We make welding equipment and sell it through dealers to shops that build frames and trailers.
They ask for a ready arc welding cell: a six-axis robot arm, a two-axis positioner for the work, and a clamping fixture for a first part.

1. We expect to sell 100 cells a year.
2. The robot carries 8 kg and reaches 2.00 m to its wrist centre. Its three large axes run at 150°/s or more, its wrist axes at 300°/s or more.
3. The robot can face every direction, so that a dealer can add a second work station behind it.
4. It welds with 1.2 mm wire under gas at 200 A without a break. Nothing on the arm may snag on clamps or work. The wire returns to a taught seam within 0.5 mm.
5. The positioner carries 500 kg, fixture included. It makes half a turn about either axis in 4 s, and turns the work without end for round seams.
6. The first part is a tacked steel box beam, 170 wide, 95 high and 824 mm long. Its seams cross the top and both sides 62 mm from each end, and are welded lying flat. The underside gets a second clamping.
7. One person loads the beam without tools, with its underside 0.85 to 1.25 m above the floor.
8. Welding current stays out of bearings, gears and protective earth.
9. At a power loss every axis holds its load and its position isn't forgotten. A trapped person can be freed without drive power.
10. The cell stands on concrete with M20 anchors. Dealers can lift 1,000 kg at a time.
11. It works two shifts at 5 to 40 °C, among spatter and grinding dust.
12. Our eight-axis 400 V controller ends in size 16 B power plugs and M23 signal plugs. Controller, welding source, feeder and gas are supplied separately.
13. We have machining, turning, gear hobbing (no flank grinding), sheet work, welding, painting and powder printing. Foundries, forges, moulders, extruders, platers and heat treaters are nearby.

## Design

**What reach and payload ask of the joints**

1. The links are 150 mm forward to the shoulder, 900 to the elbow, then 150 up and 938 along: 150 + 900 + √(938² + 150²) = 2,000 mm. I estimate 55 kg for the lower arm, 38 for the elbow, 17 for the upper arm and 6 for the wrist. With the payload 0.3 m beyond the wrist centre, the shoulder holds 9.81 × (55×0.45 + 38×0.95 + 17×1.45 + 6×1.87 + 8×2.15) = 1,120 Nm.

2. Each drive follows from its load. All loads here rest on estimated masses. Turn takes the payload 100 mm off its axis, and the table takes 500 kg 180 mm off its own. Arm and table unit add about 1,000 Nm to tilt, at right angles to that load: √(880² + 1,000²) = 1,330 Nm.

| Axis | Load, Nm | Motor × ratio, Nm | Rated, Nm | Motor rpm at top speed |
|---|---|---|---|---|
| Waist | acceleration | 12.5 × 125.4 = 1,567 | 980 | 3,660 |
| Shoulder | 1,120 | 12.5 × 129 = 1,612 | 1,370 | 3,760 |
| Elbow | 270 | 4 × 127.2 = 509 | 430 | 3,710 |
| Roll | 30 | 1.3 × 74 = 96 | 54 | 4,440 |
| Bend | 30 | 1.3 × 80.4 = 104 | 45 | 4,820 |
| Turn | 8 | 0.32 × 48 = 15 | 13 | 4,000 |
| Tilt | 1,330 | 9 × 249 = 2,240 | 1,790 | 3,740 |
| Table | 880 | 9 × 125.4 = 1,130 | 900 | 3,130 |

   Large axes get bought cycloidal reducers with their own main bearings. Roll gets a large-bore strain wave reducer.

**Keeping the torch cable off the clamps**

3. A cable looped outside the wrist would sweep through the clamps; the nearest clamp post stands 42 mm along the beam from a seam. So the 16 mm cable runs inside: through a 21 mm guide tube in the elbow and roll axis, beside the upper arm's single side beam, and into a rotary joint in the wrist. The joint passes current, gas and wire, so the turn axis makes ±400° without twisting the cable.

4. The beam leaves the centre free, so the bend motor lies along it and drives through spiral bevel gears, module 2, 14:45 teeth. At 45 Nm the teeth carry 45 / 0.0378 = 1,190 N. Root stress is 1,190 × 4.3 / (15 × 1.46) = 234 MPa, or about 430 with allowances, against some 650 for case-hardened steel. The 90 Nm peak makes it 860, so how many peaks the pair bears must be worked out, or the drive's peak lowered. A 48-tooth wheel would need a bore of about 98 mm, and the cap's screw threads begin at 99. The pair is bought ground.

5. The shoulder motor sits on the axis and drives a solid reducer directly. A hollow reducer would let the harness through the middle, but needs a motor beside the axis and a gear stage. The harness loops round to the arm's outer side instead.

**A full circle with a hard stop**

6. A fixed 24 mm block would stop the 38 mm waist pin about 10° early on each side, at its 181 mm radius. A swinging lever gives way until it meets a lug, so the waist has its ±180° and stops hard at 182°. The shoulder ends on polyurethane blocks. At 3,400 Nm and a 145 mm lever the harder one takes 23 kN, about 6 MPa. At full speed the arm also brings ½ × 139 × 3.05² = 650 J; whether the blocks take that, and the lever the waist's share, has yet to be worked out.

**Turning the beam about itself**

7. The faceplate lies 240 mm below the tilt axis. The beam's centre is 257 mm above the faceplate, so with the beam along the tilt axis, tilting turns it almost on the spot. A faceplate on the axis would add 500 × 9.81 × 0.257 = 1,260 Nm for a full load centred at that height.

8. A second column would share the load, but it would stand on the robot's side. A one-sided arm leaves that side open. Its 500 kg at 950 mm alone give 4,660 Nm, or 4 × 4,660 / (9 × 0.19) = 10.9 kN on the worst of nine M16 screws.

9. Robot and positioner have separate feet. One common frame would make a lift of about 1,500 kg.

**Welding current past the gears**

10. Endless turning rules out a return cable across the table axis. On both positioner axes a sprung brush runs on a hardened steel shaft through the hollow reducer. Laminate discs, bushes and a cup part this path from the frame, and a 50 mm² cable joins the two brushes' circuits. At the torch, a laminate mount insulates the neck from the robot.

**Weight where it is cheap to carry**

11. Base, frame, lower arm and the positioner's arm and housings are ductile iron, for stiffness. From the elbow outward the housings are A356 aluminium, since each kilogram there loads at least two joints.

12. We can't grind flanks, so the spur gears are 42CrMo4, quenched and tempered as bought, and finish-hobbed last.

**Power, wires and boards**

13. Every motor has a spring brake and a resolver. A board behind the base's connector plate counts the robot's turns from a lithium cell. Six capped buttons release its brakes one at a time from a 24 V supply. The controller's brake lift must die with the mains, so each cell needs a release box, which isn't in the model yet. It is to hang on a charger beside the cell: a 24 V battery of 2 Ah, two buttons, and a 16 B plug for each machine. With the main switch off, its plug takes the place of the controller's. On the robot it feeds the six buttons; on the positioner its own two open one brake each. The turn motor's wires cross the bend axis as a flat coil in a dry cup. The table motor's wires pass through the tilt axis's current shaft.

**Making, at 100 a year**

- Sand castings need only patterns at this volume. Seats are milled in few set-ups, and cores leave room for the drives.
- Riser and column are cut plate, welded. The column's top is faced after welding, because heat pulls it.
- Flat covers and brackets are laser-cut sheet; odd-shaped liners and small hoods are sintered PA12, without tools.
- Shafts, seal tubes and most torch pieces are turned. Seal tracks are hardened and ground.
- Motors, reducers, bearings, bevel gears, seals, rotary joint, brushes and toggle clamps are bought.

**Assembly and service**

1. Weld and anchor the riser; bolt down the base.
2. Build frame, waist reducer and gearbox foot as a group and lower it on. Add the stop, waist motor, shoulder drive and lower arm.
3. Add the elbow with its drives, the roll shaft and upper arm, then the cable guide and harness.
4. Build the wrist on the bench. The bevel pinion goes in before its wheel, because spiral teeth mesh only along the wheel's axis. Shims set the mesh.
5. Weld and anchor the column. Build the tilt unit with its current shaft and brush, then add the arm and the table unit, whose screws are reached through a hatch. The insulated faceplate and the table's brush follow.
6. Dowel on the fixture, mount the torch, fill the oil and set each axis by its marks.

The wrist parts from the arm at two plug pairs under the side cover. Large gear rooms have oil plugs; wrist gears are greased for life.

**Check against the brief**

1. Volume: met; no piece that we make needs a metal mould or die.
2. Reach: met, 2,000 mm. Payload: met on estimated masses. Speeds: 175°/s, and 360°/s or more at the wrist, since the list of pieces orders each motor for the speed above. At full stretch and speed the shoulder asks 1,120 × 3.05 = 3.4 kW of a 3 kW motor, which suits strokes, not continuous running.
3. Every direction: met, ±180°.
4. Snagging: to be tested. The cable runs inside elbow and wrist, but lies open beside the beam and can bow out when the wrist bends; if it leaves the beam's outline, it needs a guide there. 200 A: to be tested; the contact tip's thread relief has only 15 mm², 13 A/mm², though its shoulder also conducts; if it overheats, tip and diffuser need a larger thread. Return within 0.5 mm: to be tested. Bevel play alone gives 0.02 / 37.8 × 473 = 0.25 mm at the wire, and the reducers add theirs, to be summed from their makers' figures first.
5. 500 kg: met on torque with the load's centre about 240 mm above the faceplate and within 180 mm of the table axis. The moment ratings of both reducers must be confirmed. Half a turn: met; 2 s for tilt and 1.2 s for the table at full speed, which leaves 2 s for ramps. Endless turning: met.
6. Flat seams: met by level and ±90° tilt. Torch access beside the post is to be tested. Underside: met; turned over, the beam lies on the same rests, which end 217 − 175 = 42 mm from the nearest seam.
7. Loading: met. Six toggle clamps open by hand, and the underside is at 885 + 164 + 45 = 1,094 mm.
8. Current path: met in layout; insulation to be measured on each cell.
9. Holding: all eight axes have brakes, whose torque is to be confirmed. Positions are kept by batteries here and in the controller. Freeing a person: met only with the release box, which the model and its list of pieces still lack; it must be on that list before the cell's release. Without it the robot's buttons would die with their 24 V supply, and only the controller could lift the positioner's brakes. A brake draws 0.6 A at most, so the box holds one open for 2 / 0.6 = 3.3 hours. A freed brake lets up to 1,330 Nm drive tilt and 1,120 Nm the shoulder, perhaps onto the trapped person, so a sign at the robot's buttons and another at the positioner's power socket have the arm or load slung or propped first, to be tested under full load.
10. Lifts: met, about 850 kg for the positioner and 276 for the robot, both estimated. The 200 kg fixture must be lifted separately, as together they make 1,050. Anchor holes are 24 mm; the pull on the anchors isn't worked out yet.
11. Two shifts in dust: to be tested, above all the wires that twist and the unground spur gears. At the 30 Nm peak the turn gears' flanks bear 630 × √(30 / 13) = 960 MPa, and their steel lasts under 750: how many such peaks they bear must be worked out before release, and if too few, they need harder steel or a lower peak. 5 to 40 °C: not shown; the makers' limits for motors, oil and batteries must be confirmed.
12. Plugs: met; both machines have 16 B and M23 sockets.

design.py (build123d, millimetres) builds the pieces and their assembly, and ends with product, the parts list, where each made piece names the folder of its shop programs. Its other words: bodies: what moves as one, the first standing still; joins: how the copies of a body hold; joints: a tree, each at 0 in the pose drawn; stops: copies that meet at the end of a range; loops: pins that close a linkage; couples: gears, screws, belts and cables; followers: pushed along until they touch; order: each copy with the way it comes from, and how far; show: about six seconds of the product at work; stands: false if it is held, hung or bolted down; mounted: what a wall, door or bench holds; pushed: stays until it is moved on; yearly: how many are made in a year; spec: the ratings, loads, sizes and flows of such a product; drives: what moves each axis; tools: tool points with their payload; harnesses: wires and cables with their ends, holds and runs, cut to length. Part 1 of 7:

FILE: design.py
"""Arc welding cell: a six-axis robot of 8 kg and 2.00 m with a hollow wrist, on a riser, and a 500 kg two-axis positioner with its fixture."""

from collections import defaultdict
from dataclasses import dataclass, replace
from functools import cache
from math import acos, atan2, cos, degrees, hypot, log, pi, radians, sin, tan

from build123d import *


# ---------------------------------------------------------------- axes and links

RISER_HEIGHT, RISER_WIDTH = 550, 550
RISER_FRONT, RISER_REAR = 310, -410
SHOULDER_X, SHOULDER_Z = 150, 445
LOWER_ARM, ELBOW_OFFSET, UPPER_ARM, WRIST = 900, 150, 938, 200
TILT_X, TILT_Z = -2150, 1125
TILT_Y = -520
TABLE_X, TABLE_Z = 950, -240
POSE = {"waist": -61, "shoulder": -7, "elbow": 34, "roll": -20, "bend": 51, "turn": 0, "tilt": 54, "table": -53}
# The ranges are the machines' own; where robot and fixture could meet, the controller's program keeps them apart.
RANGE = {"waist": (-180, 180), "shoulder": (-95, 155), "elbow": (-180, 75), "roll": (-175, 175), "bend": (-120, 120), "turn": (-400, 400), "tilt": (-180, 180)}

# In each robot link x points forward, y to the left and z up when all axes stand at zero.
BASE = Pos(0, 0, RISER_HEIGHT) * Rot(0, 0, -90)
LINK1 = BASE * Rot(0, 0, POSE["waist"])
LINK2 = LINK1 * Pos(SHOULDER_X, 0, SHOULDER_Z) * Rot(0, POSE["shoulder"], 0)
LINK3 = LINK2 * Pos(0, 0, LOWER_ARM) * Rot(0, POSE["elbow"], 0)
LINK4 = LINK3 * Pos(UPPER_ARM, 0, ELBOW_OFFSET) * Rot(POSE["roll"], 0, 0)
LINK5 = LINK4 * Rot(0, POSE["bend"], 0)
TOOL = LINK5 * Pos(WRIST, 0, 0) * Rot(0, 90, 0) * Rot(0, 0, POSE["turn"])
STAND = Pos(TILT_X, TILT_Y, TILT_Z)
CRADLE = STAND * Rot(POSE["tilt"], 0, 0)
TABLE = CRADLE * Pos(TABLE_X, 0, TABLE_Z) * Rot(0, 0, POSE["table"])

# Sketch planes: TOP has (x, y), FRONT has (y, z), RIGHT has (x, z) and its normal points to the robot's right.
TOP, FRONT, RIGHT = Location(), Location(Plane.YZ), Location(Plane.XZ)
X, Y, Z = Vector(1, 0, 0), Vector(0, 1, 0), Vector(0, 0, 1)
FLIP = Rot(180, 0, 0)
CUT = Mode.SUBTRACT
PRESS, SLIDE, PLAY, LEAD_IN, MILLED_CORNER = 0.02, 0.02, 0.04, 0.5, 9.7
CLOSE_FIT = 0.01  # the play or the interference of a ground seat that centres a wrist gear

# ISO metric screws: pitch, tap drill, clearance hole, head, counterbore, key
PITCH = {2.5: 0.45, 3: 0.5, 4: 0.7, 5: 0.8, 6: 1, 8: 1.25, 10: 1.5, 12: 1.75, 16: 2}
TAP_DRILL = {2.5: 2.05, 3: 2.5, 4: 3.3, 5: 4.2, 6: 5, 8: 6.8, 10: 8.5, 12: 10.2, 16: 14}
CLEARANCE = {2.5: 2.9, 3: 3.4, 4: 4.5, 5: 5.5, 6: 6.6, 8: 9, 10: 11, 12: 13.5, 16: 17.5}
HEAD = {2.5: 4.5, 3: 5.5, 4: 7, 5: 8.5, 6: 10, 8: 13, 10: 16, 12: 18, 16: 24}
COUNTERBORE = {3: 6.5, 4: 8, 5: 10, 6: 11, 8: 15, 10: 18, 12: 20, 16: 26}
HEX_KEY = {2.5: 2, 3: 2.5, 4: 3, 5: 4, 6: 5, 8: 6, 10: 8, 12: 10, 16: 14}
KEYWAY = {8: (2, 1), 14: (5, 2.3), 16: (5, 2.3), 24: (8, 3.3)}  # DIN 6885 by shaft: width, depth in the hub
PINION_HUB = {8: (16, 8, 3), 14: (26, 10, 4), 16: (28, 10, 4), 24: (44, 14, 6)}  # by shaft: outside, length, set screw
PLUG_PITCH, PLUG_BOSS, PLUG_SPOT, SPOT_DEPTH = 1.5, 28, 20, 2
WASHER = {6: (6.4, 12, 1.6), 12: (13, 24, 2.5), 16: (17, 28, 2.5)}  # ISO 7089, M16 to ISO 7092: bore, outside, thickness
# Screws and set screws go in with threadlocker, which is not drawn


# ---------------------------------------------------------------- kinds of size

def facing(x, y, z, normal, along=None):
    """A place whose z is the normal."""
    return Location(Plane((x, y, z), along or (Y if abs(normal.X) > 0.5 else X), normal))


def ring(d, count, start=0):
    return [(d / 2 * cos(radians(start + 360 * k / count)), d / 2 * sin(radians(start + 360 * k / count))) for k in range(count)]


def grid(us, vs):
    return [(u, v) for u in us for v in vs]


def oblong(u0, u1, v0, v1, r=0):
    return [(u0, v0, r), (u1, v0, r), (u1, v1, r), (u0, v1, r)]


@dataclass(frozen=True, eq=False)
class Bolts:
    """A pattern of screws. The thread begins at z = 0 of "at"; the heads bear at z = grip, in counterbores "sunk" deep."""
    at: Location
    points: list
    m: int
    length: int
    grip: float
    sunk: float = 0
    through: float = 0
    spot: float = 0
    kind: str = "ISO4762"

    def on(self, place):
        return replace(self, at=place * self.at)

    @property
    def thread(self):
        return self.through or self.length - self.grip + 2 * PITCH[self.m]

    @property
    def hole(self):
        return self.through or self.thread + 2 * PITCH[self.m]

    @property
    def places(self):
        return [self.at * Pos(u, v) for u, v in self.points]

    @property
    def under_washers(self):
        """The holes, with their spot faces, where each head bears on a washer."""
        _, outside, thickness = WASHER[self.m]
        return replace(self, grip=self.grip - thickness, sunk=SPOT_DEPTH, spot=outside + 0.5)


@dataclass(frozen=True, eq=False)
class Dowels:
    """Pins m6 in reamed holes H7, half on each side of the joint at z = 0 of "at"."""
    at: Location
    points: list
    d: int
    length: int

    @property
    def depth(self):
        return self.length / 2 + 2

    @property
    def places(self):
        return [self.at * Pos(u, v) for u, v in self.points]


@dataclass(frozen=True, eq=False)
class Seat:
    """An H7 bore that opens at z = 0 of "at"; its floor, if it has one, is machined inward to the diameter "floor"."""
    at: Location
    d: float
    depth: float
    floor: float | None = None
    lead: float = LEAD_IN


@dataclass(frozen=True)
class Gear:
    module: float
    teeth: int
    width: float
    backlash: float = 0.08

    @property
    def radius(self):
        return self.module * self.teeth / 2

    @property
    def tip(self):
        return self.radius + self.module


@dataclass(frozen=True)
class Motor:
    """A servo motor: flange face at z = 0, shaft toward +z. "gearbox" is the length of a planetary stage in front; "seams" and the ends of a set-back "key" are measured from the flange."""
    name: str
    rating: str
    across: int
    length: int
    cap: int
    spigot: int
    circle: int
    m: int
    screw: int
    shaft: int
    stub: int
    grams: int
    plugs: tuple
    socket: tuple
    gearbox: int = 0
    seams: tuple = ()
    lid_screws: int = 0
    key: tuple = ()

    @property
    def bolts(self):
        return Bolts(FLIP, ring(self.circle, 4, 45), self.m, self.screw, self.across / 10)

    @property
    def side_socket(self):
        return self.socket[1][0] > 0

    def seat(self, at, depth, floor=None):
        return Seat(at * FLIP, self.spigot, depth, floor)


@dataclass(frozen=True)
class Reducer:
    """A reducer: output face at z = 0, input toward +z. Screw patterns are (circle, count, size, length, grip, counterbore); "drain" is the radius of an oil way."""
    name: str
    rating: str
    ratio: float
    bore: int
    hub: int
    output: int
    skirt: int
    pilot: int
    flange: int
    flange_z: tuple
    width: int
    grams: int
    output_screws: tuple
    case_screws: tuple
    wheel_screws: tuple = ()
    drain: int = 0

    @staticmethod
    def pattern(at, screws):
        return Bolts(at, ring(screws[0], screws[1], 180 / screws[1]), *screws[2:])

    @property
    def output_bolts(self):
        return self.pattern(FLIP, self.output_screws)

    @property
    def case_bolts(self):
        return self.pattern(Pos(0, 0, self.flange_z[1]) * FLIP, self.case_screws)

    @property
    def wheel_bolts(self):
        return self.pattern(Pos(0, 0, WHEEL_RECESS), self.wheel_screws)

    @property
    def wheel_at(self):
        return Pos(0, 0, self.width + 3)

    def seat(self, at, depth, floor=None):
        return Seat(at * self.case_bolts.at, self.pilot, depth, floor)


# ---------------------------------------------------------------- drives

# Each motor has a plug for power and brake (630 V round, 600 V flat) and another for its resolver. Sockets: the middle between their mouths, way out, row of pins
ROUND_PLUGS, FLAT_PLUGS = ("M17 7", "M12 12"), ("Mini-Fit 2x3", "Micro-Fit 2x5")
MAIN_MOTOR = Motor("Main motor", "AC servo motor 400 V 3 kW 12.5 Nm, top speed 3800 rpm", 130, 275, 50, 110, 145, 8, 25, 24, 58, 14500, ROUND_PLUGS, ((79, 0, -120), (1, 0, 0), (0, 1, 0)), seams=(224, 269))
ELBOW_MOTOR = Motor("Elbow motor", "AC servo motor 400 V 1.2 kW 4 Nm, top speed 3800 rpm", 90, 145, 24, 80, 100, 6, 18, 16, 33, 4600, FLAT_PLUGS, ((54, 0, -97), (1, 0, 0), (0, 0, 1)))
ROLL_MOTOR = Motor("Roll motor", "AC servo motor 400 V 400 W 1.3 Nm, top speed 4500 rpm", 60, 125, 22, 50, 70, 5, 14, 14, 34, 1700, FLAT_PLUGS, ((0, 0, -125), (0, 0, -1), (1, 0, 0)))
BEND_MOTOR = Motor("Bend motor", "AC servo motor 400 V 400 W 1.3 Nm, top speed 5000 rpm, with planetary gearbox 25:1 of 1 arcmin for 2.8 kN radial and 2.4 kN axial load", 60, 175, 22, 50, 70, 5, 14, 14, 24, 2200, FLAT_PLUGS,
                   ((0, 0, -175), (0, 0, -1), (1, 0, 0)), 50, key=(7, 18))
TURN_MOTOR = Motor("Turn motor", "AC servo motor 400 V 100 W 0.32 Nm, top speed 4200 rpm, with planetary gearbox 12:1 of 3 arcmin", 40, 96, 20, 30, 46, 4, 10, 8, 26, 560, FLAT_PLUGS, ((2, 0, -96), (0, 0, -1), (1, 0, 0)), 24)
UNIT_MOTOR = Motor("Positioner motor", "AC servo motor 400 V 2.5 kW 9 Nm, top speed 3800 rpm", 130, 205, 48, 110, 145, 8, 25, 24, 58, 11000, ROUND_PLUGS, ((79, 0, -126), (1, 0, 0), (0, 1, 0)),
                   seams=(145, 156, 182), lid_screws=4)
MOTORS = (MAIN_MOTOR, ELBOW_MOTOR, ROLL_MOTOR, BEND_MOTOR, TURN_MOTOR, UNIT_MOTOR)
BEND_GEARBOX, TURN_GEARBOX = 25, 12
MOTOR_SEAL = (10, 4, 0.2)  # in each motor whose shaft runs in oil: outside over the shaft, width, preload of the lip
PLUG_ROOM = {"Mini-Fit 2x3": (14.4, 10.2, 9), "Micro-Fit 2x5": (16.5, 7.5, 6)}

WAIST_REDUCER = Reducer("Waist reducer", "hollow cycloidal reducer 980 Nm", 36.75, 70, 104, 190, 226, 240, 280, (13, 28), 73, 20000, (150, 12, 12, 35, 20, 1), (260, 12, 8, 20, 6.5, 8.5), (87, 6, 6, 16, 7.5, 6.5), 66)
SHOULDER_REDUCER = Reducer("Shoulder reducer", "cycloidal reducer 1600 Nm", 129, 0, 44, 176, 200, 202, 238, (30, 55), 104, 22000, (130, 12, 12, 40, 22, 1), (220, 16, 10, 40, 25))
ELBOW_REDUCER = Reducer("Elbow reducer", "hollow cycloidal reducer 490 Nm", 32.54, 54, 78, 160, 182, 182, 222, (10, 30), 68, 13000, (120, 9, 10, 30, 17, 1), (202, 8, 8, 35, 20), (66, 6, 5, 12, 4.5, 5.5))
ROLL_REDUCER = Reducer("Roll reducer", "large-bore strain wave reducer 54 Nm", 30, 56, 80, 120, 158, 130, 158, (4, 18), 57, 3600, (106, 12, 6, 16, 8), (144, 12, 5, 18, 8.5, 5.5), (68, 6, 4, 12, 5.5, 4.5))
TILT_REDUCER = Reducer("Tilt reducer", "hollow cycloidal reducer 1960 Nm", 34.86, 70, 104, 250, 340, 290, 340, (4.5, 27), 102, 50000, (190, 9, 16, 50, 29.5), (316, 16, 10, 30, 12, 10.5), WAIST_REDUCER.wheel_screws)
CYCLOIDS = (WAIST_REDUCER, SHOULDER_REDUCER, ELBOW_REDUCER, TILT_REDUCER)  # the table takes the waist's reducer and gears

WHEEL_RECESS = 2
# At rated torque the flanks bear 440 MPa at most, and 630 on the turn axis; their steel lasts under 750
MAIN_WHEEL, MAIN_PINION = Gear(2, 116, 16), Gear(2, 34, 18)
ELBOW_WHEEL, ELBOW_PINION = Gear(1.5, 86, 12), Gear(1.5, 22, 16)
ROLL_WHEEL, ROLL_PINION = Gear(1.5, 74, 12), Gear(1.5, 30, 14)
BEND_WHEEL, BEND_PINION, BEVEL_SPIRAL = Gear(2, 45, 15, 0.01), Gear(2, 14, 15, 0.01), 30  # case-hardened spiral bevel gears, pressed on ground seats and shimmed
TURN_WHEEL, TURN_PINION = Gear(1, 84, 11, 0.02), Gear(1, 21, 12, 0.02)  # 0.06 mm of play at the wire
COUNTER_WHEEL, COUNTER_PINION = Gear(2, 88, 16), Gear(2, 42, 18)
MAIN_CENTRES, ELBOW_CENTRES = MAIN_WHEEL.radius + MAIN_PINION.radius, ELBOW_WHEEL.radius + ELBOW_PINION.radius
ROLL_CENTRES, TURN_CENTRES = ROLL_WHEEL.radius + ROLL_PINION.radius, TURN_WHEEL.radius + TURN_PINION.radius
COUNTER_CENTRES = MAIN_WHEEL.radius + COUNTER_PINION.radius

# ---------------------------------------------------------------- sheet and cable holders

SHEET, PANEL, PLATE_SHEET, GASKET = 2.28, 3.04, 4.76, 1
FOAM, FOAM_GAP = 3, 2.2  # closed-cell seals on unmachined faces, free and fitted
BRACKET_WIDTH, BRACKET_FOOT, BRACKET_HEIGHT, BRACKET_BAR = 14, 64, 40, (30, 8)
BRACKET_BOLTS, BRACKET_PAD = Bolts(TOP, [(42, 0), (56, 0)], 5, 10, SHEET), oblong(34, 66, -10, 10, 8)
CLIP_TAB = 1.5


def clip_bolt(at):
    return Bolts(at, [(0, 0)], 5, 10, CLIP_TAB)


def oil_plugs(at, points, wall, sunk=SPOT_DEPTH):
    """Screw plugs DIN 908, M12 x 1.5, whose rings lie on spot faces to DIN 3852."""
    return Bolts(at, points, 12, 12, 0, sunk, wall, PLUG_SPOT, "plug")


def set_screw(shaft, z):
    """A pinion's set screw; it stands square to the key, and its tip bears on the shaft."""
    outside, _, m = PINION_HUB[shaft]
    wall = (outside - shaft) // 2
    return Bolts(facing(0, outside / 2, z, Y), [(0, 0)], m, wall, 0, through=wall + 0.5, kind="ISO4026")


# ---------------------------------------------------------------- riser and base

RISER_WALL, RISER_TOP, RISER_FLOOR = 6.35, 25.4, 15.88
RISER_INSIDE = oblong(RISER_REAR + RISER_WALL, RISER_FRONT - RISER_WALL, RISER_WALL - RISER_WIDTH / 2, RISER_WIDTH / 2 - RISER_WALL)
ANCHOR_HOLE = 24
RISER_ANCHORS = grid((RISER_REAR + 70, RISER_FRONT - 70), (-205, 205))

BASE_WIDTH, BASE_FRONT, BASE_REAR, BASE_RADIUS, BASE_HEIGHT, FOOT_HEIGHT = 511, 290, -386, 212, 125, 37
BOX_HALF, BOX_HEIGHT = 168, 188
BASE_PANEL = (20, 78, 2)  # a sunk panel at each side of the front foot: degrees from it, degrees wide, depth
BASE_BOLTS = Bolts(TOP, ring(520, 3), 16, 60, 35, 2, RISER_TOP, 32)
GUIDE_SLEEVE = (25, 10)  # diameter and depth in each piece, at the two rear feet
SLEEVE_SEATS = [Seat(at * FLIP, *GUIDE_SLEEVE, 20) for at in BASE_BOLTS.places[1:]]
BASE_TOOLING = grid((-181,), (-241, 241)) + grid((276,), (-48, 48))
FOOT_FLANGE, FOOT_NECK, FOOT_SPIGOT, FOOT_PLAY = 385, 245, 320, 0.3
FOOT_SEAT = Seat(Pos(0, 0, BASE_HEIGHT), FOOT_SPIGOT, 25)
FOOT_BOLTS = Bolts(Pos(0, 0, BASE_HEIGHT), ring(362, 16, 11.25), 10, 20, 7, 11, spot=30)
FOOT_DOWELS = Dowels(FOOT_BOLTS.at, ring(362, 2, 90), 10, 24)
BASE_BRACKETS = {name: Pos(x, y, 32) * Rot(0, 0, 90) for name, x, y in (("base", -75, 9), ("fan", -245, 55))}
BASE_EARTH = Bolts(facing(-227, 120, 140, -X), [(0, 0)], 5, 10, 1)
LEVER_AT, LEVER, LEVER_SWING, LEVER_LUG = Pos(-262, 0, BOX_HEIGHT + 6), (98, 24, 19.05), 27, 30  # the waist's stop lever: length, width, thickness
LEVER_LUGS = [LEVER_AT * Rot(0, 0, side * LEVER_SWING) * Pos(48, side * (LEVER[1] + LEVER_LUG) / 2) for side in (-1, 1)]
LEVER_SEAT = Seat(LEVER_AT, 16, 5.7, 0)  # for a shoulder screw ISO 7379 16 x 25
LEVER_BOLT = Bolts(LEVER_AT * Pos(0, 0, -LEVER_SEAT.depth), [(0, 0)], 12, 18, 0)

PLATE_AT = facing(BASE_REAR, 0, 99, -X)  # connector plate
PLATE_SIZE = (324, 166)
PLATE_BOLTS = Bolts(TOP, grid((-151, 151), (-55, 55)) + grid((-60, 60), (-75, 75)), 6, 14, PLATE_SHEET + GASKET, through=14)
POWER_SOCKET_AT, SIGNAL_SOCKET_AT = Pos(80, -32, PLATE_SHEET), Pos(105, 32, PLATE_SHEET)
POWER_WINDOW, SIGNAL_WINDOW, RETURN_WINDOW = (86, 35), 20, 28
POWER_BOLTS = Bolts(TOP, grid((-51.5, 51.5), (-16, 16)), 4, 8, 4, through=PLATE_SHEET)  # bulkhead housing size 16 B
SIGNAL_BOLTS = Bolts(TOP, grid((-9.9, 9.9), (-9.9, 9.9)), 2.5, 6, 3, through=PLATE_SHEET)  # flange socket M23
RETURN_BOLTS = Bolts(TOP, grid((-15, 15), (-15, 15)), 3, 6, 3)
BOARD, STANDOFF = 1.6, 12
MEASURING_BOARD, MEASURING_HOLES, MEASURING_AT = (140, 70), grid((-65, 0, 65), (-30, 30)), Pos(-62, -24)
BRAKE_BOARD, BRAKE_HOLES, BRAKE_AT = (140, 40), grid((-65, 0, 65), (-15, 15)), Pos(-62, 38)
BRAKE_BUTTONS, BUTTON_HOLE = [(20 * k - 50, 8) for k in range(6)], 12
BRAKE_AMPS = (0.6, 0.6, 0.4, 0.3, 0.3, 0.25)
BATTERY_AT, BATTERY_HOLES = Pos(42, 30), [(0, -26), (0, 26)]
RELEASE_SIGN = (90, 46, 1)  # length, width, thickness

# ---------------------------------------------------------------- frame

DRUM, DRUM_TOP, DECK = 280, 312, 322
SHOULDER_DRUM, SHOULDER_FACE, SHOULDER_RIM, MOTOR_LAND = 276, 26, 120, 166
LAND_HEIGHT = 4  # keeps the motor's screw holes out of the oil room
WAIST_AT = Pos(0, 0, 190)
WAIST_MOTOR_AT = facing(-MAIN_CENTRES, 0, DECK, -Z)
SHOULDER_AT = facing(0, -148, 0, Y)
SHOULDER = Pos(SHOULDER_X, 0, SHOULDER_Z)
SHOULDER_MOTOR_AT = SHOULDER * facing(0, LAND_HEIGHT - SHOULDER_FACE, 0, -Y, -X)
WAIST_TUBE = (65, 58, 121, 82)  # outside, bore, length, collar
COLLAR = 4
MAIN_SEAL, ELBOW_SEAL, ROLL_SEAL, SWIVEL_SEAL = (65, 85, 8), (50, 65, 8), (55, 68, 8), (42, 52, 7)  # DIN 3760
SEAL_LEAD = (2, 4)  # the lead-in of a seal's track, on the radius and along it: DIN 3760
FOOT_SEATS = [Seat(WAIST_AT * Pos(0, 0, 3), WAIST_REDUCER.output, 3, 70), Seat(WAIST_AT, WAIST_TUBE[3], COLLAR, 54)]
FRAME_SEATS = {
    "waist": WAIST_REDUCER.seat(WAIST_AT, 68), "seal": Seat(facing(0, 0, 296, -Z), MAIN_SEAL[1], 10, 66), "waist motor": MAIN_MOTOR.seat(WAIST_MOTOR_AT, 6, 78),
    "shroud": Seat(SHOULDER * facing(0, -SHOULDER_RIM, 0, -Y), 246, 27, 190), "shoulder": SHOULDER_REDUCER.seat(SHOULDER * SHOULDER_AT, 50, 100),
    "shoulder motor": MAIN_MOTOR.seat(SHOULDER_MOTOR_AT, 21 + LAND_HEIGHT)}
FRAME_PLUGS = oil_plugs(SHOULDER_MOTOR_AT * Pos(0, 0, LAND_HEIGHT - 1) * FLIP, [(0, -92), (0, 92)], 13.5)
OIL_CHANNEL = oblong(-8, 8, -99, 99, 6)  # cast in behind the shoulder's reducer, from port to port
WAIST_PLUGS = oil_plugs(Rot(0, 0, 90) * facing(DRUM / 2 + 3, 0, 275, X), [(0, 0)], 24)
WAIST_FILLER = oil_plugs(Pos(0, 0, DRUM_TOP + 2), [(-58, -72)], 18)  # it vents the waist while it drains; the plug in the flank sets the level
OIL_WAY, PORT_RING = 6, (7, 11)  # from the waist reducer's lowest point through the gearbox foot to the drain plug
WAIST_DRAIN = oil_plugs(facing(0, 5 - FOOT_NECK / 2, 180, -Y), [(0, 0)], 0, 5)
DRAIN_DEPTH = -WAIST_DRAIN.at.position.Y - WAIST_REDUCER.drain + OIL_WAY / 2
STOP_PIN_AT, STOP_PIN = Pos(181, 0, 256), (38, 84)
STOP_PIN_BOLT = Bolts(TOP, [(0, 0)], 16, 60, 36)
FRAME_LUG = Rot(0, 0, 82) * facing(DRUM / 2, 0, 228, X)  # for the calibration tool
BUFFER, BUFFER_BOLT = (56, 35), Bolts(TOP, [(0, 0)], 12, 40, 22)
LIFTING_EYE, MARK_PAD = RIGHT * Pos(-2, 546), SHOULDER * Pos(0, -68, SHOULDER_DRUM / 2 + 8)
DAMPER, DAMPER_BOLTS = (50, 80, 30), Bolts(TOP, [(0, -24), (0, 24)], 6, 14, 4, through=16)  # the shoulder's end stops, pressed against cast shelves
DAMPER_OVERRUN, DAMPER_LEVERS, DAMPER_Y = 3, (225, 145), -149  # degrees beyond the range; rear and front
WAIST_COVER_AT, WAIST_MOUTH, WAIST_COVER, COVER_EAR = Pos(0, 0, DRUM_TOP + 3), 70, 82, 14
WAIST_COVER_BOLTS = Bolts(TOP, ring(98, 3, 100), 5, 12, PANEL + FOAM_GAP)
FRAME_CLIP = Pos(-16, -100, DRUM_TOP)
HOSE_BRACKET_AT = Pos(0, 74, DRUM_TOP + 3)
HOSE_BRACKET_BOLTS = Bolts(TOP, [(-40, 20), (40, 20)], 6, 14, 4.76)
HOSE_RING_AT, HOSE_PLUG_AT = facing(-40, 0, 97, Y), facing(32, 0, 44, Y)
HOSE_RING_BOLTS = Bolts(TOP, ring(56, 6), 5, 12, 7, 5, 4.76)

# ---------------------------------------------------------------- lower arm

ARM_ROWS = [(0, 98, 102, 215), (300, 91, 98, 207), (640, 82, 93, 194), (LOWER_ARM, 76, 92, 187)]  # height, half width, inner and outer face
ARM_WALL = 9
ELBOW_RELIEF = 126  # the cast face that passes the heads of the elbow reducer's screws
ARM_TAPER = (ARM_ROWS[0][1] - ARM_ROWS[1][1]) / ARM_ROWS[1][0]
DAMPERS = [SHOULDER * Rot(0, end + side * DAMPER_OVERRUN, 0) * facing(side * (ARM_ROWS[0][1] - ARM_TAPER * lever + DAMPER[2]), DAMPER_Y, lever, -side * X)
           for side, end, lever in zip((-1, 1), RANGE["shoulder"], DAMPER_LEVERS)]
ARM_BOSSES = [facing(ARM_ROWS[1][1], -150, z, X) for z in (290, 315)]  # for the calibration tool
ELBOW_AT = facing(0, -125, 0, Y)
ELBOW = Pos(0, 0, LOWER_ARM)
ARM_SEATS = [Seat(SHOULDER_AT * Pos(0, 0, 3), SHOULDER_REDUCER.output, 3, 54), Seat(ELBOW * ELBOW_AT * Pos(0, 0, 3), ELBOW_REDUCER.output, 3, 54), Seat(ELBOW * ELBOW_AT, 66, COLLAR, 40)]
ELBOW_TUBE = (50, 44, 102, 66)
SHOULDER_COVER_AT, ELBOW_COVER_AT = facing(0, -219, 0, -Y), facing(0, -195, LOWER_ARM, -Y)
SHOULDER_COVER_BOLTS = Bolts(TOP, ring(186, 6), 5, 12, PANEL + GASKET)
ELBOW_COVER_BOLTS = Bolts(TOP, ring(164, 6)[:4] + [(-50, -100), (50, -100), (0, -160)], 5, 12, PANEL + GASKET)
SHOULDER_COVER, SHOULDER_MOUTH, ELBOW_COVER, ELBOW_MOUTH, ELBOW_SLOT = 198, 172, 180, 148, oblong(-36, 36, -148, -40, 20)
ELBOW_COVER_TAIL = [(-88, -18), (-48, -170, 25), (48, -170, 25), (88, -18)]
ARM_CLIP = facing(-16, -152, LOWER_ARM - 118, -Y)
ARM_EARTH = Bolts(facing(43, -143, LOWER_ARM, -Y), [(0, 0)], 5, 10, 1)
GLAND_THREAD, GLAND_BORE = 40, 32

# ---------------------------------------------------------------- elbow

COVER_X, ROLL_X, NOSE_X, EAR_FACE = 25, 110, 228, 22
ELBOW_ROWS = [(COVER_X, -112, 141, 142, 195), (50, -112, 135, 145, 240), (ROLL_X, -100, 118, 145, 240)]  # x, bottom, left face, its upper edge, top
REAR_COVER_ROWS = [(-140, -62, 131), (-56, -100, 131), (0, -108, 140), (COVER_X, -110, 141)]  # x, bottom, left face
ELBOW_MOTOR_AT = facing(-ELBOW_CENTRES, -EAR_FACE, 0, -Y, Z)
ELBOW_SEATS = {"reducer": ELBOW_REDUCER.seat(ELBOW_AT, 42), "seal": Seat(facing(0, -39, 0, -Y), ELBOW_SEAL[1], 10, 50), "motor": ELBOW_MOTOR.seat(ELBOW_MOTOR_AT, 5, 40)}
ELBOW_PLUGS = oil_plugs(facing(0, 1 - EAR_FACE, 0, Y), [(-28, -66), (-28, 66)], 18)  # filler and drain
REAR_COVER_BOLTS = Bolts(facing(COVER_X, 0, 0, -X), [(137, -112), (137, -25), (118, 88), (10, 103)], 6, 30, 20, 70, spot=13)
ROLL_BOLTS = Bolts(facing(ROLL_X, 0, 0, X), [(-72, 224), (56, 224), (108.5, 130), (108.5, 55), (108.5, -20), (-8, -26), (-75, 102)], 8, 25, 12, 112, 14)
ROLL_DOWELS = Dowels(ROLL_BOLTS.at, [(104, 92), (-73, 165)], 5, 16)
ELBOW_BRACKET = facing(0, -EAR_FACE, 0, Y, -Z) * Pos(7, 0, 0)
ROLL_AT = facing(246, 0, ELBOW_OFFSET, -X)
ROLL_MOTOR_AT = facing(150, ROLL_CENTRES * sin(radians(30)), ELBOW_OFFSET - ROLL_CENTRES * cos(radians(30)), X)
ROLL_ROOM = [(y, z, MILLED_CORNER) for y, z in ((-60, -12), (90, -12), (90, 140), (52, 205), (-60, 205))]
ROLL_TUBE = (55, 49, 104, 62)
ROLL_RIBS = (45, 90)  # their heights on the left flank
ROLL_PLUGS = oil_plugs(facing(177, -86.5, 0, -Y), [(0, 126), (0, 168)], 14)  # drain and filler
ROLL_SEATS = {"reducer": ROLL_REDUCER.seat(ROLL_AT, 42), "motor": ROLL_MOTOR.seat(ROLL_MOTOR_AT, 38, 0),
              "collar": Seat(facing(150, 0, ELBOW_OFFSET, -X), ROLL_TUBE[3], COLLAR, 46), "tube": Seat(facing(154, 0, ELBOW_OFFSET, -X), ROLL_TUBE[0] - 4 * PRESS, 14)}
# The torch cable runs through elbow and roll axis in a guide tube of its own, and the wrist's wires round the outside of it
TORCH_CABLE, TORCH_GLAND, GUIDE_TUBE = 16, 25, (25, 21)
GUIDE_SEAT, GUIDE_GROOVE = Seat(facing(COVER_X, 0, ELBOW_OFFSET, -X), 56, 8), (51.2, -2, 4.15)  # for an O-ring 50 x 3: diameter, edge, width
GUIDE_CAP, GUIDE_CAP_FLANGE, GUIDE_SOCKET = 90, 6, (7, 22)
GUIDE_CAP_BOLTS = Bolts(TOP, [(-38, 0), (38, 0)], 5, 14, GUIDE_CAP_FLANGE, through=GUIDE_SEAT.depth)
GUIDE_LAND = oblong(-50, 30, ELBOW_OFFSET - 18, ELBOW_OFFSET + 33, MILLED_CORNER)
GUIDE_BUSH, GUIDE_END = 36, 14  # the bush's length, and the tube's end, behind the bay's face
ELBOW_BUFFERS = [facing(203, -101, 62, -Y), facing(135, -101, 185, -Y)]
DUCT_BOLTS = Bolts(facing(0, 0, -40, -Z), [(140, -20), (140, -58)], 5, 20, 10, 40)

# ---------------------------------------------------------------- upper arm and wrist

TUBE, TUBE_REAR, BAY_X, STEP_X, BEAM_END = 144, -693, -563, -365, -160
BEAM_INNER, BEAM_OUTER, BEAM_HALF, BEAM_WALL, SIDE_RIM = 42, 150, 54, 6, 105
BEAM_BOSSES = [facing(x, y, side * BEAM_HALF, side * Z) for x in (-320, -215) for y, side in ((-66, -1), (-82, 1))]  # for the calibration tool
ROLL_SHAFT, ROLL_BORE, ROLL_SHAFT_LENGTH, WIRE_WINDOW = 90, 56, 112, (-618, 32)
ROLL_SPIGOT = (80, 3)  # centres the shaft and its seal in the reducer's output
ROLL_SEAL_SEAT = Seat(Pos(0, 0, -ROLL_SPIGOT[1]) * FLIP, *ROLL_SEAL[1:])
ROLL_SHAFT_AT = Pos(-UPPER_ARM, 0, -ELBOW_OFFSET) * ROLL_AT * FLIP
ARM_RING = Bolts(Pos(0, 0, ROLL_SHAFT_LENGTH), ring(74, 10, 18), 6, 25, 17)
ROLL_SHAFT_SEAT = Seat(ROLL_SHAFT_AT * Pos(0, 0, ROLL_SHAFT_LENGTH - 3) * FLIP, ROLL_SHAFT, 3, 50)
SIDE_COVER_BOLTS = Bolts(facing(0, -SIDE_RIM, 0, -Y), grid((-648, -562, -476, -390), (-51, 51)), 5, 20, 11, 38)
BEAM_CLIPS = [facing(-545, -70, -12, -Y, Z), facing(-400, -62, -12, -Y, Z)]
BEAM_BOLTS = Bolts(facing(BEAM_END, 0, 0, X), [(-124, -64), (-124, 64), (-54, -46), (-54, 46)], 8, 30, 16)
BEAM_DOWELS = Dowels(BEAM_BOLTS.at, [(-54, -28), (-54, 28)], 5, 16)
BEAM_FLANGE = [(-42, -58, 10), (-42, 58, 10), (-100, 58, 10), (-114, 75, 10), (-136, 75, 10), (-150, 42, 20), (-150, -42, 20), (-136, -75, 10), (-114, -75, 10), (-100, -58, 10)]
BEAM_MOUTH, BEND_ROOM = oblong(-144.5, -66, -41, 44, MILLED_CORNER), oblong(-144.5, -81.5, -41, 44, MILLED_CORNER)
BARREL, BEND_CAP, BEND_FACE, CAP_FACE, BEVEL_Y = 126, 114, 82, 149, 113
BEND_MOTOR_AT = facing(-66, -BEVEL_Y, 0, X)
BEND_BEARING = (35, 95, 15)  # crossed-roller ring RU66: eight counterbored holes in its outer ring, eight M4 in its inner one
BEND_AT = facing(0, -BEND_FACE - BEND_BEARING[2], 0, Y)
BEND_OUTER_HOLES = Bolts(TOP, ring(83, 8, 180), 4, 18, 10.5, 4.5)
BEND_OUTER_BOLTS = replace(BEND_OUTER_HOLES, points=BEND_OUTER_HOLES.points[1:])  # the hole over the pinion takes no screw
BEARING_PLUG, BEARING_PLUG_AT = (9, 3), BEND_OUTER_HOLES.places[0] * Pos(0, 0, BEND_OUTER_HOLES.grip)  # shuts that hole: free diameter, length
BEND_INNER_BOLTS = Bolts(Pos(0, 0, BEND_BEARING[2]), ring(45, 8, 22.5), 4, 10, 4, 5, BEND_BEARING[2])
BEVEL_SEAT, WHEEL_SHIM, PINION_SHIM = 31, 0.46, 0.5  # both shims are picked at assembly to set the mesh
BEND_HUB_LENGTH = BEVEL_SEAT - WHEEL_SHIM
BEVEL_BOLTS = Bolts(FLIP, BEND_INNER_BOLTS.points, 4, 40, BEVEL_SEAT + 3, 4)
BEND_SEATS = {"bearing": Seat(facing(0, -BEND_FACE, 0, Y), BEND_BEARING[1], BEND_BEARING[2], 64), "gear": Seat(facing(0, -CAP_FACE, 0, -Y), 92, 34, 64, lead=0),
              "cup": Seat(facing(0, -CAP_FACE, 0, -Y), 95, 17, 88), "motor": replace(BEND_MOTOR.seat(BEND_MOTOR_AT, 5, 30), lead=0)}
CAP_BOLTS = Bolts(TOP, ring(103, 6), 4, 12, 5, kind="ISO10642")
WIRE_HOLE_AT = facing(-66, -139, 36, X)
WIRE_CUP = (13, 1.5, 66)  # depth of its floor under the cap, wall, depth of its tube
HUB_BORE, BEVEL_BORE = 22, 30

SPINDLE_HOUSING, HOUSING_X, HOUSING_END, BRACKET_X, BRACKET_FLOOR = 105, 130, 190, 122, 73
SPINDLE_BEARING, SPINDLE_BORE, TOOL_FLANGE = (65, 85, 10), 48, 96  # two angular-contact bearings 71813, back to back
SPINDLE_SEAT, HOUSING_SEAT = SPINDLE_BEARING[0] + PRESS, SPINDLE_BEARING[1] - 2 * PRESS  # m5, and P7, which stays tight in warm aluminium
SPINDLE_SHIM, PRELOAD = 0.46, 0.02  # the shim is picked to the stack as pressed, so that the turn wheel draws the inner rings together by the preload
TURN_MOTOR_AT, TURN_LAND = facing(BRACKET_X - 1, -TURN_CENTRES, 0, X), oblong(-20, 20, -20, 20, 6.5)
HOUSING_AT = facing(HOUSING_X, 0, 0, X)
HOUSING_BOLTS = Bolts(FLIP, [(37, -39), (37, 39), (-22, -50), (-22, 50)], 5, 18, 8)
HOUSING_DOWELS = Dowels(TOP, ring(97.5, 2, 90), 3, 8)  # they set the turn gears' mesh
TURN_ROOM = 20  # the depth of the turn gears' room, whose floor stands clear of their faces
HOUSING_SEATS = {"gear": Seat(FLIP, 90, TURN_ROOM, 74), "rear": Seat(Pos(0, 0, TURN_ROOM) * FLIP, HOUSING_SEAT, SPINDLE_BEARING[2], 74), "pinion": Seat(Pos(-TURN_CENTRES, 0) * FLIP, 27, TURN_ROOM, 0),
                 "land": Seat(Pos(0, 0, 30) * FLIP, 78, 20, lead=0), "front": Seat(Pos(0, 0, HOUSING_END - HOUSING_X), HOUSING_SEAT, 12, 74)}
WRIST_COVER_BOLTS = Bolts(facing(0, -BRACKET_FLOOR, 0, Y), [(62, -26.5), (62, 26.5)], 4, 40, 33, 13, 8)
KEEPER_AT = facing(BRACKET_X, 0, 0, -X)
KEEPER_BOLTS = Bolts(TOP, [(4, -39), (4, 39)], 4, 10, SHEET, through=8)
SWIVEL_BOLTS = Bolts(TOP, [(0, -16), (0, 16)], 4, 10, SHEET)
TURN_WHEEL_AT = Pos(0, 0, -62)
TURN_WHEEL_BOLTS = Bolts(Pos(0, 0, -56) * FLIP, ring(56.5, 6), 4, 12, 6)
SPINDLE_END = TURN_WHEEL_BOLTS.at.position.Z + SPINDLE_SHIM
ADAPTER = 10
ADAPTER_BOLTS = Bolts(TOP, ring(80, 6, 30), 5, 18, ADAPTER, through=9, kind="ISO10642")
ADAPTER_PIN = (40, 0)

# ---------------------------------------------------------------- torch

MOUNT_BOLTS = Bolts(Pos(0, 0, ADAPTER), ring(46, 4, 45), 5, 20, 13, 37, 8)
MOUNT_SCREWS = [facing(0, side * 31, 42, side * Y) for side in (1, -1)]
NECK, NECK_WALL, NECK_START, NECK_STRAIGHTS, NECK_RADIUS, NECK_ANGLE = 16, 3, 74, (50, 62), 70, 22
NECK_END = Pos(NECK_RADIUS, 0, NECK_STRAIGHTS[0]) * Rot(0, NECK_ANGLE, 0) * Pos(-NECK_RADIUS, 0, NECK_STRAIGHTS[1])
TORCH_END = TOOL * Pos(0, 0, NECK_START) * NECK_END
LINER = (4, 1.5)  # outside and bore
NECK_PIN = Dowels(facing(-6.6, 0, 13, -X), [(0, 0)], 3, 8)  # clocks the neck in a slot of the swivel
SWIVEL_FLATS = 26  # for the mount's set screws

# ---------------------------------------------------------------- positioner

FOOT_PLATE, COLUMN_WALL, COLUMN_LENGTH, HOUSING_FLOOR = 31.75, 15.88, 400, -428
COLUMN_TOP_PLATE, COLUMN_TOP = 25.4, 24  # as cut, and as faced after welding
FOOT_HALF, COLUMN_HALF = 380, 235
FOOT_ENDS, GUSSET, SNIPE = (-506, 524), (425, 335), 20
COLUMN_HEIGHT = TILT_Z + HOUSING_FLOOR - COLUMN_TOP - FOOT_PLATE
FOOT_ANCHORS = grid((-455, 10, 475), (-325, 325))
TILT_FRONT, TILT_REAR, LID, TILT_HALF = -27, -261, 25.4, 182
TILT_OUTLINE = [(-TILT_HALF, HOUSING_FLOOR + 8, 30), (TILT_HALF, HOUSING_FLOOR + 8, 30), (TILT_HALF, 76, 70), (76, TILT_HALF, 70), (-76, TILT_HALF, 70), (-TILT_HALF, 76, 70)]
TILT_AT = facing(0, 0, 0, -X)
TILT_SEAT = TILT_REDUCER.seat(TILT_AT, 45)
TILT_FOOT_BOLTS = Bolts(Pos(0, 0, HOUSING_FLOOR), grid((-200, -132, -64), (-206, 206)), 16, 50, 28.5, through=COLUMN_TOP)
TILT_FOOT_HOLES, CRADLE_HUB_HOLES = TILT_FOOT_BOLTS.under_washers, TILT_REDUCER.output_bolts.on(TILT_AT).under_washers
TILT_PLUGS = oil_plugs(facing(TILT_FRONT + 1, 0, 0, X), [(-110, -398), (110, -190)], 17)
TILT_FILLER = oil_plugs(facing(-130, TILT_HALF + 4, TILT_REDUCER.output / 4, Y), [(0, 0)], 24)  # sets the oil at three quarters of the reducer's height
TILT_BREATHER = oil_plugs(Rot(45, 0, 0) * facing(-130, TILT_HALF + 4, 0, Y), [(0, 0)], 20)
LID_AT = facing(TILT_REAR, 0, 0, X)
LID_BOLTS = Bolts(Pos(0, 0, LID) * FLIP, grid((-167, 167), (-60, 90, 240, 390)) + grid((-62, 62), (-167, 404)), 10, 30, LID - 11, 11)
LID_DOWELS = Dowels(Pos(0, 0, LID) * FLIP, [(-167, 15), (167, 315)], 10, 24)  # they set the countershaft's mesh
TILT_MOTOR_AT = Pos(0, -COUNTER_CENTRES - COUNTER_WHEEL.radius - MAIN_PINION.radius)  # on the lid
AXLE_AT = Pos(0, -COUNTER_CENTRES, LID - 3)
AXLE_BOLT, AXLE_END_BOLT = Bolts(FLIP, [(0, 0)], 12, 30, LID - 16, 13), Bolts(Pos(0, 0, 124), [(0, 0)], 8, 16, 3)
CLUSTER_AT, CLUSTER_LENGTH, CLUSTER_HUB, AXLE_BEARING = Pos(0, 0, 30.6), 104, 76, (25, 47, 12)
CLUSTER_SEAT = AXLE_BEARING[1] - PRESS  # N6
CLUSTER_BOLTS = Bolts(FLIP, ring(62, 6), 6, 16, 7.5, 6.5)
SHAFT_BUSH = (65.2, 76, 12)  # an insulating plain bearing guides each current shaft just behind its seal: bore, seat, length
LID_SEATS = {"motor": UNIT_MOTOR.seat(TILT_MOTOR_AT, LID), "seal": Seat(Pos(0, 0, LID), MAIN_SEAL[1], MAIN_SEAL[2], 66), "axle": Seat(AXLE_AT * Pos(0, 0, 3), 44, 3, 0),
             "bush": Seat(Pos(0, 0, LID - MAIN_SEAL[2]), *SHAFT_BUSH[1:], 66)}
# The weld return is insulated from the earthed frame, so that no current crosses a bearing or an earth wire
INSULATION = 2
BUSH = {6: (8, 14, 40), 12: (15, 26, 9.5)}  # insulating bushes by screw: hole, collar, length
CURRENT_SHAFT = (65, 48, 304, 112)
SHAFT_COLLAR, SHAFT_LINER, COLLAR_SEAT = 10, 42, 60
COLLAR_BACK = -INSULATION - SHAFT_COLLAR
COLLAR_CUP = (120, 15, 104)  # outside, height, the bore of its lip
COLLAR_RING = (3, 2.3)  # an O-ring behind the cup presses the tilt axis's collar on the reducer: cord, fitted height
COLLAR_BOLTS = Bolts(Pos(0, 0, COLLAR_BACK) * FLIP, ring(82, 2, -90), 8, 16, 7.5, 8.5, SHAFT_COLLAR)
SHAFT_TERMINAL = replace(COLLAR_BOLTS, points=COLLAR_BOLTS.points[:1], length=10, grip=2, sunk=0)
HOLDER, BRUSH, BRUSH_Z, LEAD_HOLE = (36, 86, 30, 40), (30, 26), 20, 17.5  # from, to, half width, height
HOLDER_BOLTS = Bolts(TOP, [(52, -22), (52, 22)], 6, 55, HOLDER[3] + 2 * INSULATION + WASHER[6][2])
BRUSH_KEY = Bolts(Pos(0, 0, HOLDER[3]), [(43, 0)], 4, 8, 0, through=5.5, kind="ISO4026")  # its end runs in the brush's groove
TILT_HOLDER_AT = FLIP * Rot(0, 0, 180)
LID_BRACKET = FLIP * Pos(0, -75) * Rot(0, 0, -90)
LID_EARTH = Bolts(FLIP, [(100, -20)], 5, 10, 1)
TILT_COVER = (255, 150, -160, 155)  # depth, half width, bottom, top
TILT_COVER_BOLTS = Bolts(FLIP, grid((-161, 161), (-25, 135)), 6, 20, 10)
COVER_SOCKETS = {"power": facing(150, -60, -170, X), "signal": facing(150, 50, -140, X), "return": facing(150, -110, -60, X)}
COVER_GROMMET = facing(110, -160, -125, -Y)
COVER_SIGN = facing(150, 51, -65, X, Z)

CRADLE_HALF, CRADLE_END, CRADLE_WALL, CRADLE_SEAM = 180, 597, 13, 37
CRADLE_SIDE = [(0, 172), (0, -388), (148, -528), (CRADLE_END, -510), (CRADLE_END, -330), (230, -320, 50), (155, -245, 30), (150, -135), (58, 115), (58, 172)]
CRADLE_FRONT = [(-CRADLE_HALF, -540), (CRADLE_HALF, -540), (CRADLE_HALF, 5), (125, 115), (85, 155), (35, 170), (-35, 170), (-85, 155), (-125, 115), (-CRADLE_HALF, 5)]
CRADLE_SEATS = [Seat(TILT_AT * Pos(0, 0, 3), TILT_REDUCER.output, 3, 100), Seat(TILT_AT, COLLAR_CUP[0], COLLAR_CUP[1] + COLLAR_RING[1], 100)]
CRADLE_COVER_AT = facing(104, 0, -10, Vector(250, 0, 92).normalized())
CRADLE_COVER_BOLTS = Bolts(TOP, grid((-122, 122), (-100, 70)), 5, 12, PANEL)
CRADLE_BRACKET = facing(26, 6, -42, X)
CRADLE_EARTH = Bolts(facing(26, -60, -140, X), [(0, 0)], 5, 10, 1)
CRADLE_MOUTH = oblong(-52, 52, -480, -375, 20)
CLIP_POST = 20  # cast posts hold the weld return's clips, and so the cable, clear of walls and mouths
CRADLE_CLIPS = {"hub": facing(50, 34, -160, X), "knee": facing(44, 10, -378, X), "hatch": facing(400, 42, -476, Z, -Y)}
CRADLE_DRAINS = grid((-30, 30), (-400, -455))
CRADLE_BOLTS = Bolts(facing(CRADLE_END, 0, 0, -X), grid((-140, 140), (462, 378)), 16, 55, 26, through=22)
SPHERICAL_WASHER = (17, 30, 7.5)  # a pair DIN 6319 seats each head on the cast wall
CRADLE_DOWELS = Dowels(facing(CRADLE_END, 0, 0, X), [(-100, -420), (100, -420)], 10, 24)
KEY_HOLE = 30  # for the torque wrench's extension
HATCH_AT, HATCH, HAND_HOLE = facing(495, 0, -520, -Z), oblong(-76, 76, -140, 140, 20), oblong(-55, 55, -119, 119, 25)  # for the table unit's screws and cables
HATCH_BOLTS = Bolts(TOP, grid((-65, 65), (-120, 120)), 5, 12, PANEL)

FACEPLATE, FACEPLATE_THICK = 450, 31
TABLE_TOP, TABLE_BOTTOM, TABLE_RADIUS = -345, -500, 182
TABLE_AT = facing(TABLE_X, 0, TABLE_Z - FACEPLATE_THICK + 3, -Z)
TABLE_MOTOR_AT = TABLE_AT * Pos(0, 0, -190) * WAIST_MOTOR_AT * Rot(0, 0, 90)

TABLE_SEATS = {"reducer": WAIST_REDUCER.seat(TABLE_AT, 68), "seal": Seat(TABLE_AT * Pos(0, 0, 106) * FLIP, MAIN_SEAL[1], 10, 66), "motor": UNIT_MOTOR.seat(TABLE_MOTOR_AT, 6, 78),
               "bush": Seat(TABLE_AT * Pos(0, 0, 116) * FLIP, *SHAFT_BUSH[1:], 66)}
TABLE_PLUGS = oil_plugs(Pos(TABLE_MOTOR_AT.position) * Pos(0, 0, 75), [(-20, -18), (-20, 18)], 14)  # filler and vent; it drains with the arm upside down
TABLE_FLANGE_AT = facing(CRADLE_END, 0, (TABLE_TOP + TABLE_BOTTOM) / 2, -X)
TABLE_DRAINS = grid((710,), (-72, 0, 72)) + [(660, 72)]
TABLE_LID = [(626, -100, 15), (800, -160, 15), (800, 160, 15), (626, 100, 15)]
TABLE_RIM = [(618, -106, 22), (808, -171, 22), (808, 171, 22), (618, 106, 22)]
TABLE_LID_BOLTS = Bolts(Pos(0, 0, TABLE_TOP + 8), [(637, -55), (637, 55), (715, -118), (715, 118), (786, -140), (786, 140)], 8, 16, 4.76)
TABLE_UNDER = facing(TABLE_X, 0, TABLE_BOTTOM, -Z)
TABLE_HOLDER_AT = TABLE_UNDER * Rot(0, 0, -90)
TABLE_COVER = (205, 150, -110, 145)
TABLE_COVER_BOLTS = Bolts(TOP, grid((-85, 30), (-161, 161)), 6, 20, 10, through=14)
TABLE_BRACKET = Pos(665, -8, TABLE_BOTTOM + 22) * Rot(0, 0, -90)
TABLE_CLIPS = {"sill": Pos(685, 56, TABLE_BOTTOM + 30) * Rot(0, 0, -72), "brush": facing(900, 108, TABLE_BOTTOM, -Z, Y)}
FACEPLATE_BOLTS = replace(WAIST_REDUCER.output_bolts, length=30, grip=8 + 2 * INSULATION + WASHER[12][2], sunk=13.5)
FACEPLATE_BORES = replace(FACEPLATE_BOLTS, grip=8 + INSULATION, sunk=18, spot=28)  # for the bushes
FACEPLATE_INSULATOR = 230
FACEPLATE_SEATS = [Seat(Pos(0, 0, -FACEPLATE_THICK) * FLIP, FACEPLATE_INSULATOR, 3 + INSULATION, 50), Seat(Pos(0, 0, 3 + INSULATION - FACEPLATE_THICK) * FLIP, CURRENT_SHAFT[3], SHAFT_COLLAR, 50)]

# ---------------------------------------------------------------- fixture

FIXTURE_PLATE = (500, 430, 25.4)
FACEPLATE_HOLES = Bolts(TOP, ring(320, 18), 12, 30, 12.4, 13, FACEPLATE_THICK)
FIXTURE_BOLTS = replace(FACEPLATE_HOLES, points=[FACEPLATE_HOLES.points[k] for k in (1, 8, 10, 17)])
FIXTURE_DOWELS = Dowels(TOP, ring(380, 2), 10, 24)  # these and the next locate the stops on the table
RAIL_DOWELS, CROSS_DOWELS, NOSE_DOWELS, SIDE_STOP_DOWELS, END_STOP_DOWELS = (
    Dowels(TOP, grid(xs, ys), 8, 20) for xs, ys in (((-140, 140), (0,)), ((0,), (-178, 178)), ((357,), (-122, 122)), ((22,), (-22, 22)), ((40,), (-70, 70))))
RAIL, RAIL_WALL, RAIL_CAP, RAIL_ENDS, RAIL_Y, RAIL_HOLE, RAIL_PITCH = (100, 120), 10, 9.53, (-595, 405), 150, 25, 100
RAIL_TOP = FIXTURE_PLATE[2] + RAIL[1]
RAIL_BOLTS = Bolts(FLIP, grid((-210, -70, 70, 210), (0,)), 10, 25, 14.4, 11, RAIL_WALL)
CROSS_PLATE = (100, 400, 19.05)
DECK_Z = RAIL_TOP + CROSS_PLATE[2]
STATIONS, REST_STATIONS = (-355, -255, -55, 45, 145), (0, 2, 4)
CROSS_BOLTS = Bolts(TOP, grid((-32, 32), (-RAIL_Y, RAIL_Y)), 10, 20, CROSS_PLATE[2] - 11, 11, RAIL_WALL)
END_PLATES = {"tail": (-665, -430, (-570, -470)), "nose": (275, 405, (295, 385))}  # from, to, screw rows
END_PLATE_HALF = 138
WORK, WORK_ENDS, WORK_CAP, REST = (170, 95), (-545, 279), 62, (60, 160, 45)
WORK_TOP = DECK_Z + REST[2] + WORK[1]
REST_BOLTS = Bolts(TOP, [(0, -50), (0, 50)], 12, 45, 28, 17, CROSS_PLATE[2])
SIDE_STOP, END_STOP = (70, 115, 88, 16), (200, 140, 110, 58)  # width, height, foot, top
SIDE_STOP_BOLTS = Bolts(TOP, [(43, 0), (70, 0)], 12, 30, 15, 1, CROSS_PLATE[2])
END_STOP_BOLTS = Bolts(TOP, [(86, -50), (86, 50)], 12, 30, 15, 1, CROSS_PLATE[2])
SIDE_STOP_AT, POST_AT = Pos(0, -WORK[0] / 2) * Rot(0, 0, -90), Pos(0, 140) * Rot(0, 0, 90)
END_PLAY = 3  # the work is pushed against the nose stop; the tail stop stands clear of the longest work
END_STOP_AT = {"tail": Pos(WORK_ENDS[0] - END_PLAY, 0) * Rot(0, 0, 180), "nose": Pos(WORK_ENDS[1], 0)}
POST, TALL_POST, SHORT_POST = (70, 60), 140, 50
CLAMP_BOLTS = Bolts(TOP, grid((-18, 18), (-20, 20)), 6, 12, 3)
CORNER_BLOCK, CORNER_AT = (40, 30, 90), Pos(325, -119)
CORNER_BOLT = Bolts(TOP, [(0, 0)], 10, 40, 24, 66, CROSS_PLATE[2])
STATION_PAD, STATION_PAD_AT = (88, 12.7), SIDE_STOP_AT * SIDE_STOP_BOLTS.places[1]
STATION_PAD_BOLT = Bolts(TOP, [(0, 0)], 12, 30, STATION_PAD[1])


# Drilled dots on both sides of every joint stand in line at the axis's zero, where the motor's turn count is set; but for the frame's pair
MARK, MARK_DEPTH = 3, 0.8
MARKS = {"Gearbox foot": [Rot(0, 0, 59) * facing(FOOT_NECK / 2, 0, 192, X)],
         "Frame": [*[Rot(0, 0, a) * facing(DRUM / 2, 0, 230, X) for a in (57, 61)], MARK_PAD],
         "Lower arm": [facing(0, -100, 150, Y), facing(0, -92.5, 776, Y)], "Elbow housing": [facing(0, -80, -109, -Z)],
         "Roll housing": [Pos(220, 0, 233.3)], "Upper arm": [Pos(-684, 0, TUBE / 2)],
         "Bend housing": [facing(BARREL / 2, -92, 0, X)], "Wrist bracket": [facing(72, 1 - BEND_FACE, 0, -Y)],
         "Spindle housing": [facing(50.7, 0, 53, X)], "Spindle": [facing(0, TOOL_FLANGE / 2, -4.5, Y)],
         "Tilt housing": [Pos(-36, 0, TILT_HALF)], "Cradle": [Pos(12, 0, 170)],
         "Table housing": [Pos(TABLE_X, 0, TABLE_TOP) * Rot(0, 0, 135) * Pos(238, 0)], "Faceplate": [Rot(0, 0, 135) * facing(FACEPLATE / 2, 0, -22, X)]}


def post_bolts(height):
    return Bolts(TOP, [(-15, 0), (15, 0)], 12, 45, 28, height - 28, CROSS_PLATE[2])


def end_plate_bolts(end):
    return replace(CROSS_BOLTS, points=grid(END_PLATES[end][2], (-122, 122)))


# ---------------------------------------------------------------- features

def chamfered(points):
    """Corners (u, v, size) without repeats; a negative size becomes a chamfer, a positive one stays as a radius."""
    points = [(*p, 0)[:3] for k, p in enumerate(points) if tuple(p[:2]) != tuple(points[k - 1][:2])]
    out = []
    for before, (u, v, size), after in zip(points[-1:] + points, points, points[1:] + points[:1]):
        if size >= 0:
            out.append((u, v, size))
        else:
            out += [(u - size * (a - u) / hypot(a - u, b - v), v - size * (b - v) / hypot(a - u, b - v), 0) for a, b, _ in (before, after)]
    return out


def outline(points):
    """A sketch through corners with their radii and chamfers."""
    points = chamfered(points)
    if sum(a[0] * b[1] - a[1] * b[0] for a, b in zip(points, points[1:] + points[:1])) < 0:
        points.reverse()
    with BuildSketch() as sketch:
        Polygon(*[p[:2] for p in points], align=None)
        for u, v, r in points:
            if r:
                fillet(sketch.vertices().sort_by_distance((u, v, 0))[0], r)
    return sketch.sketch
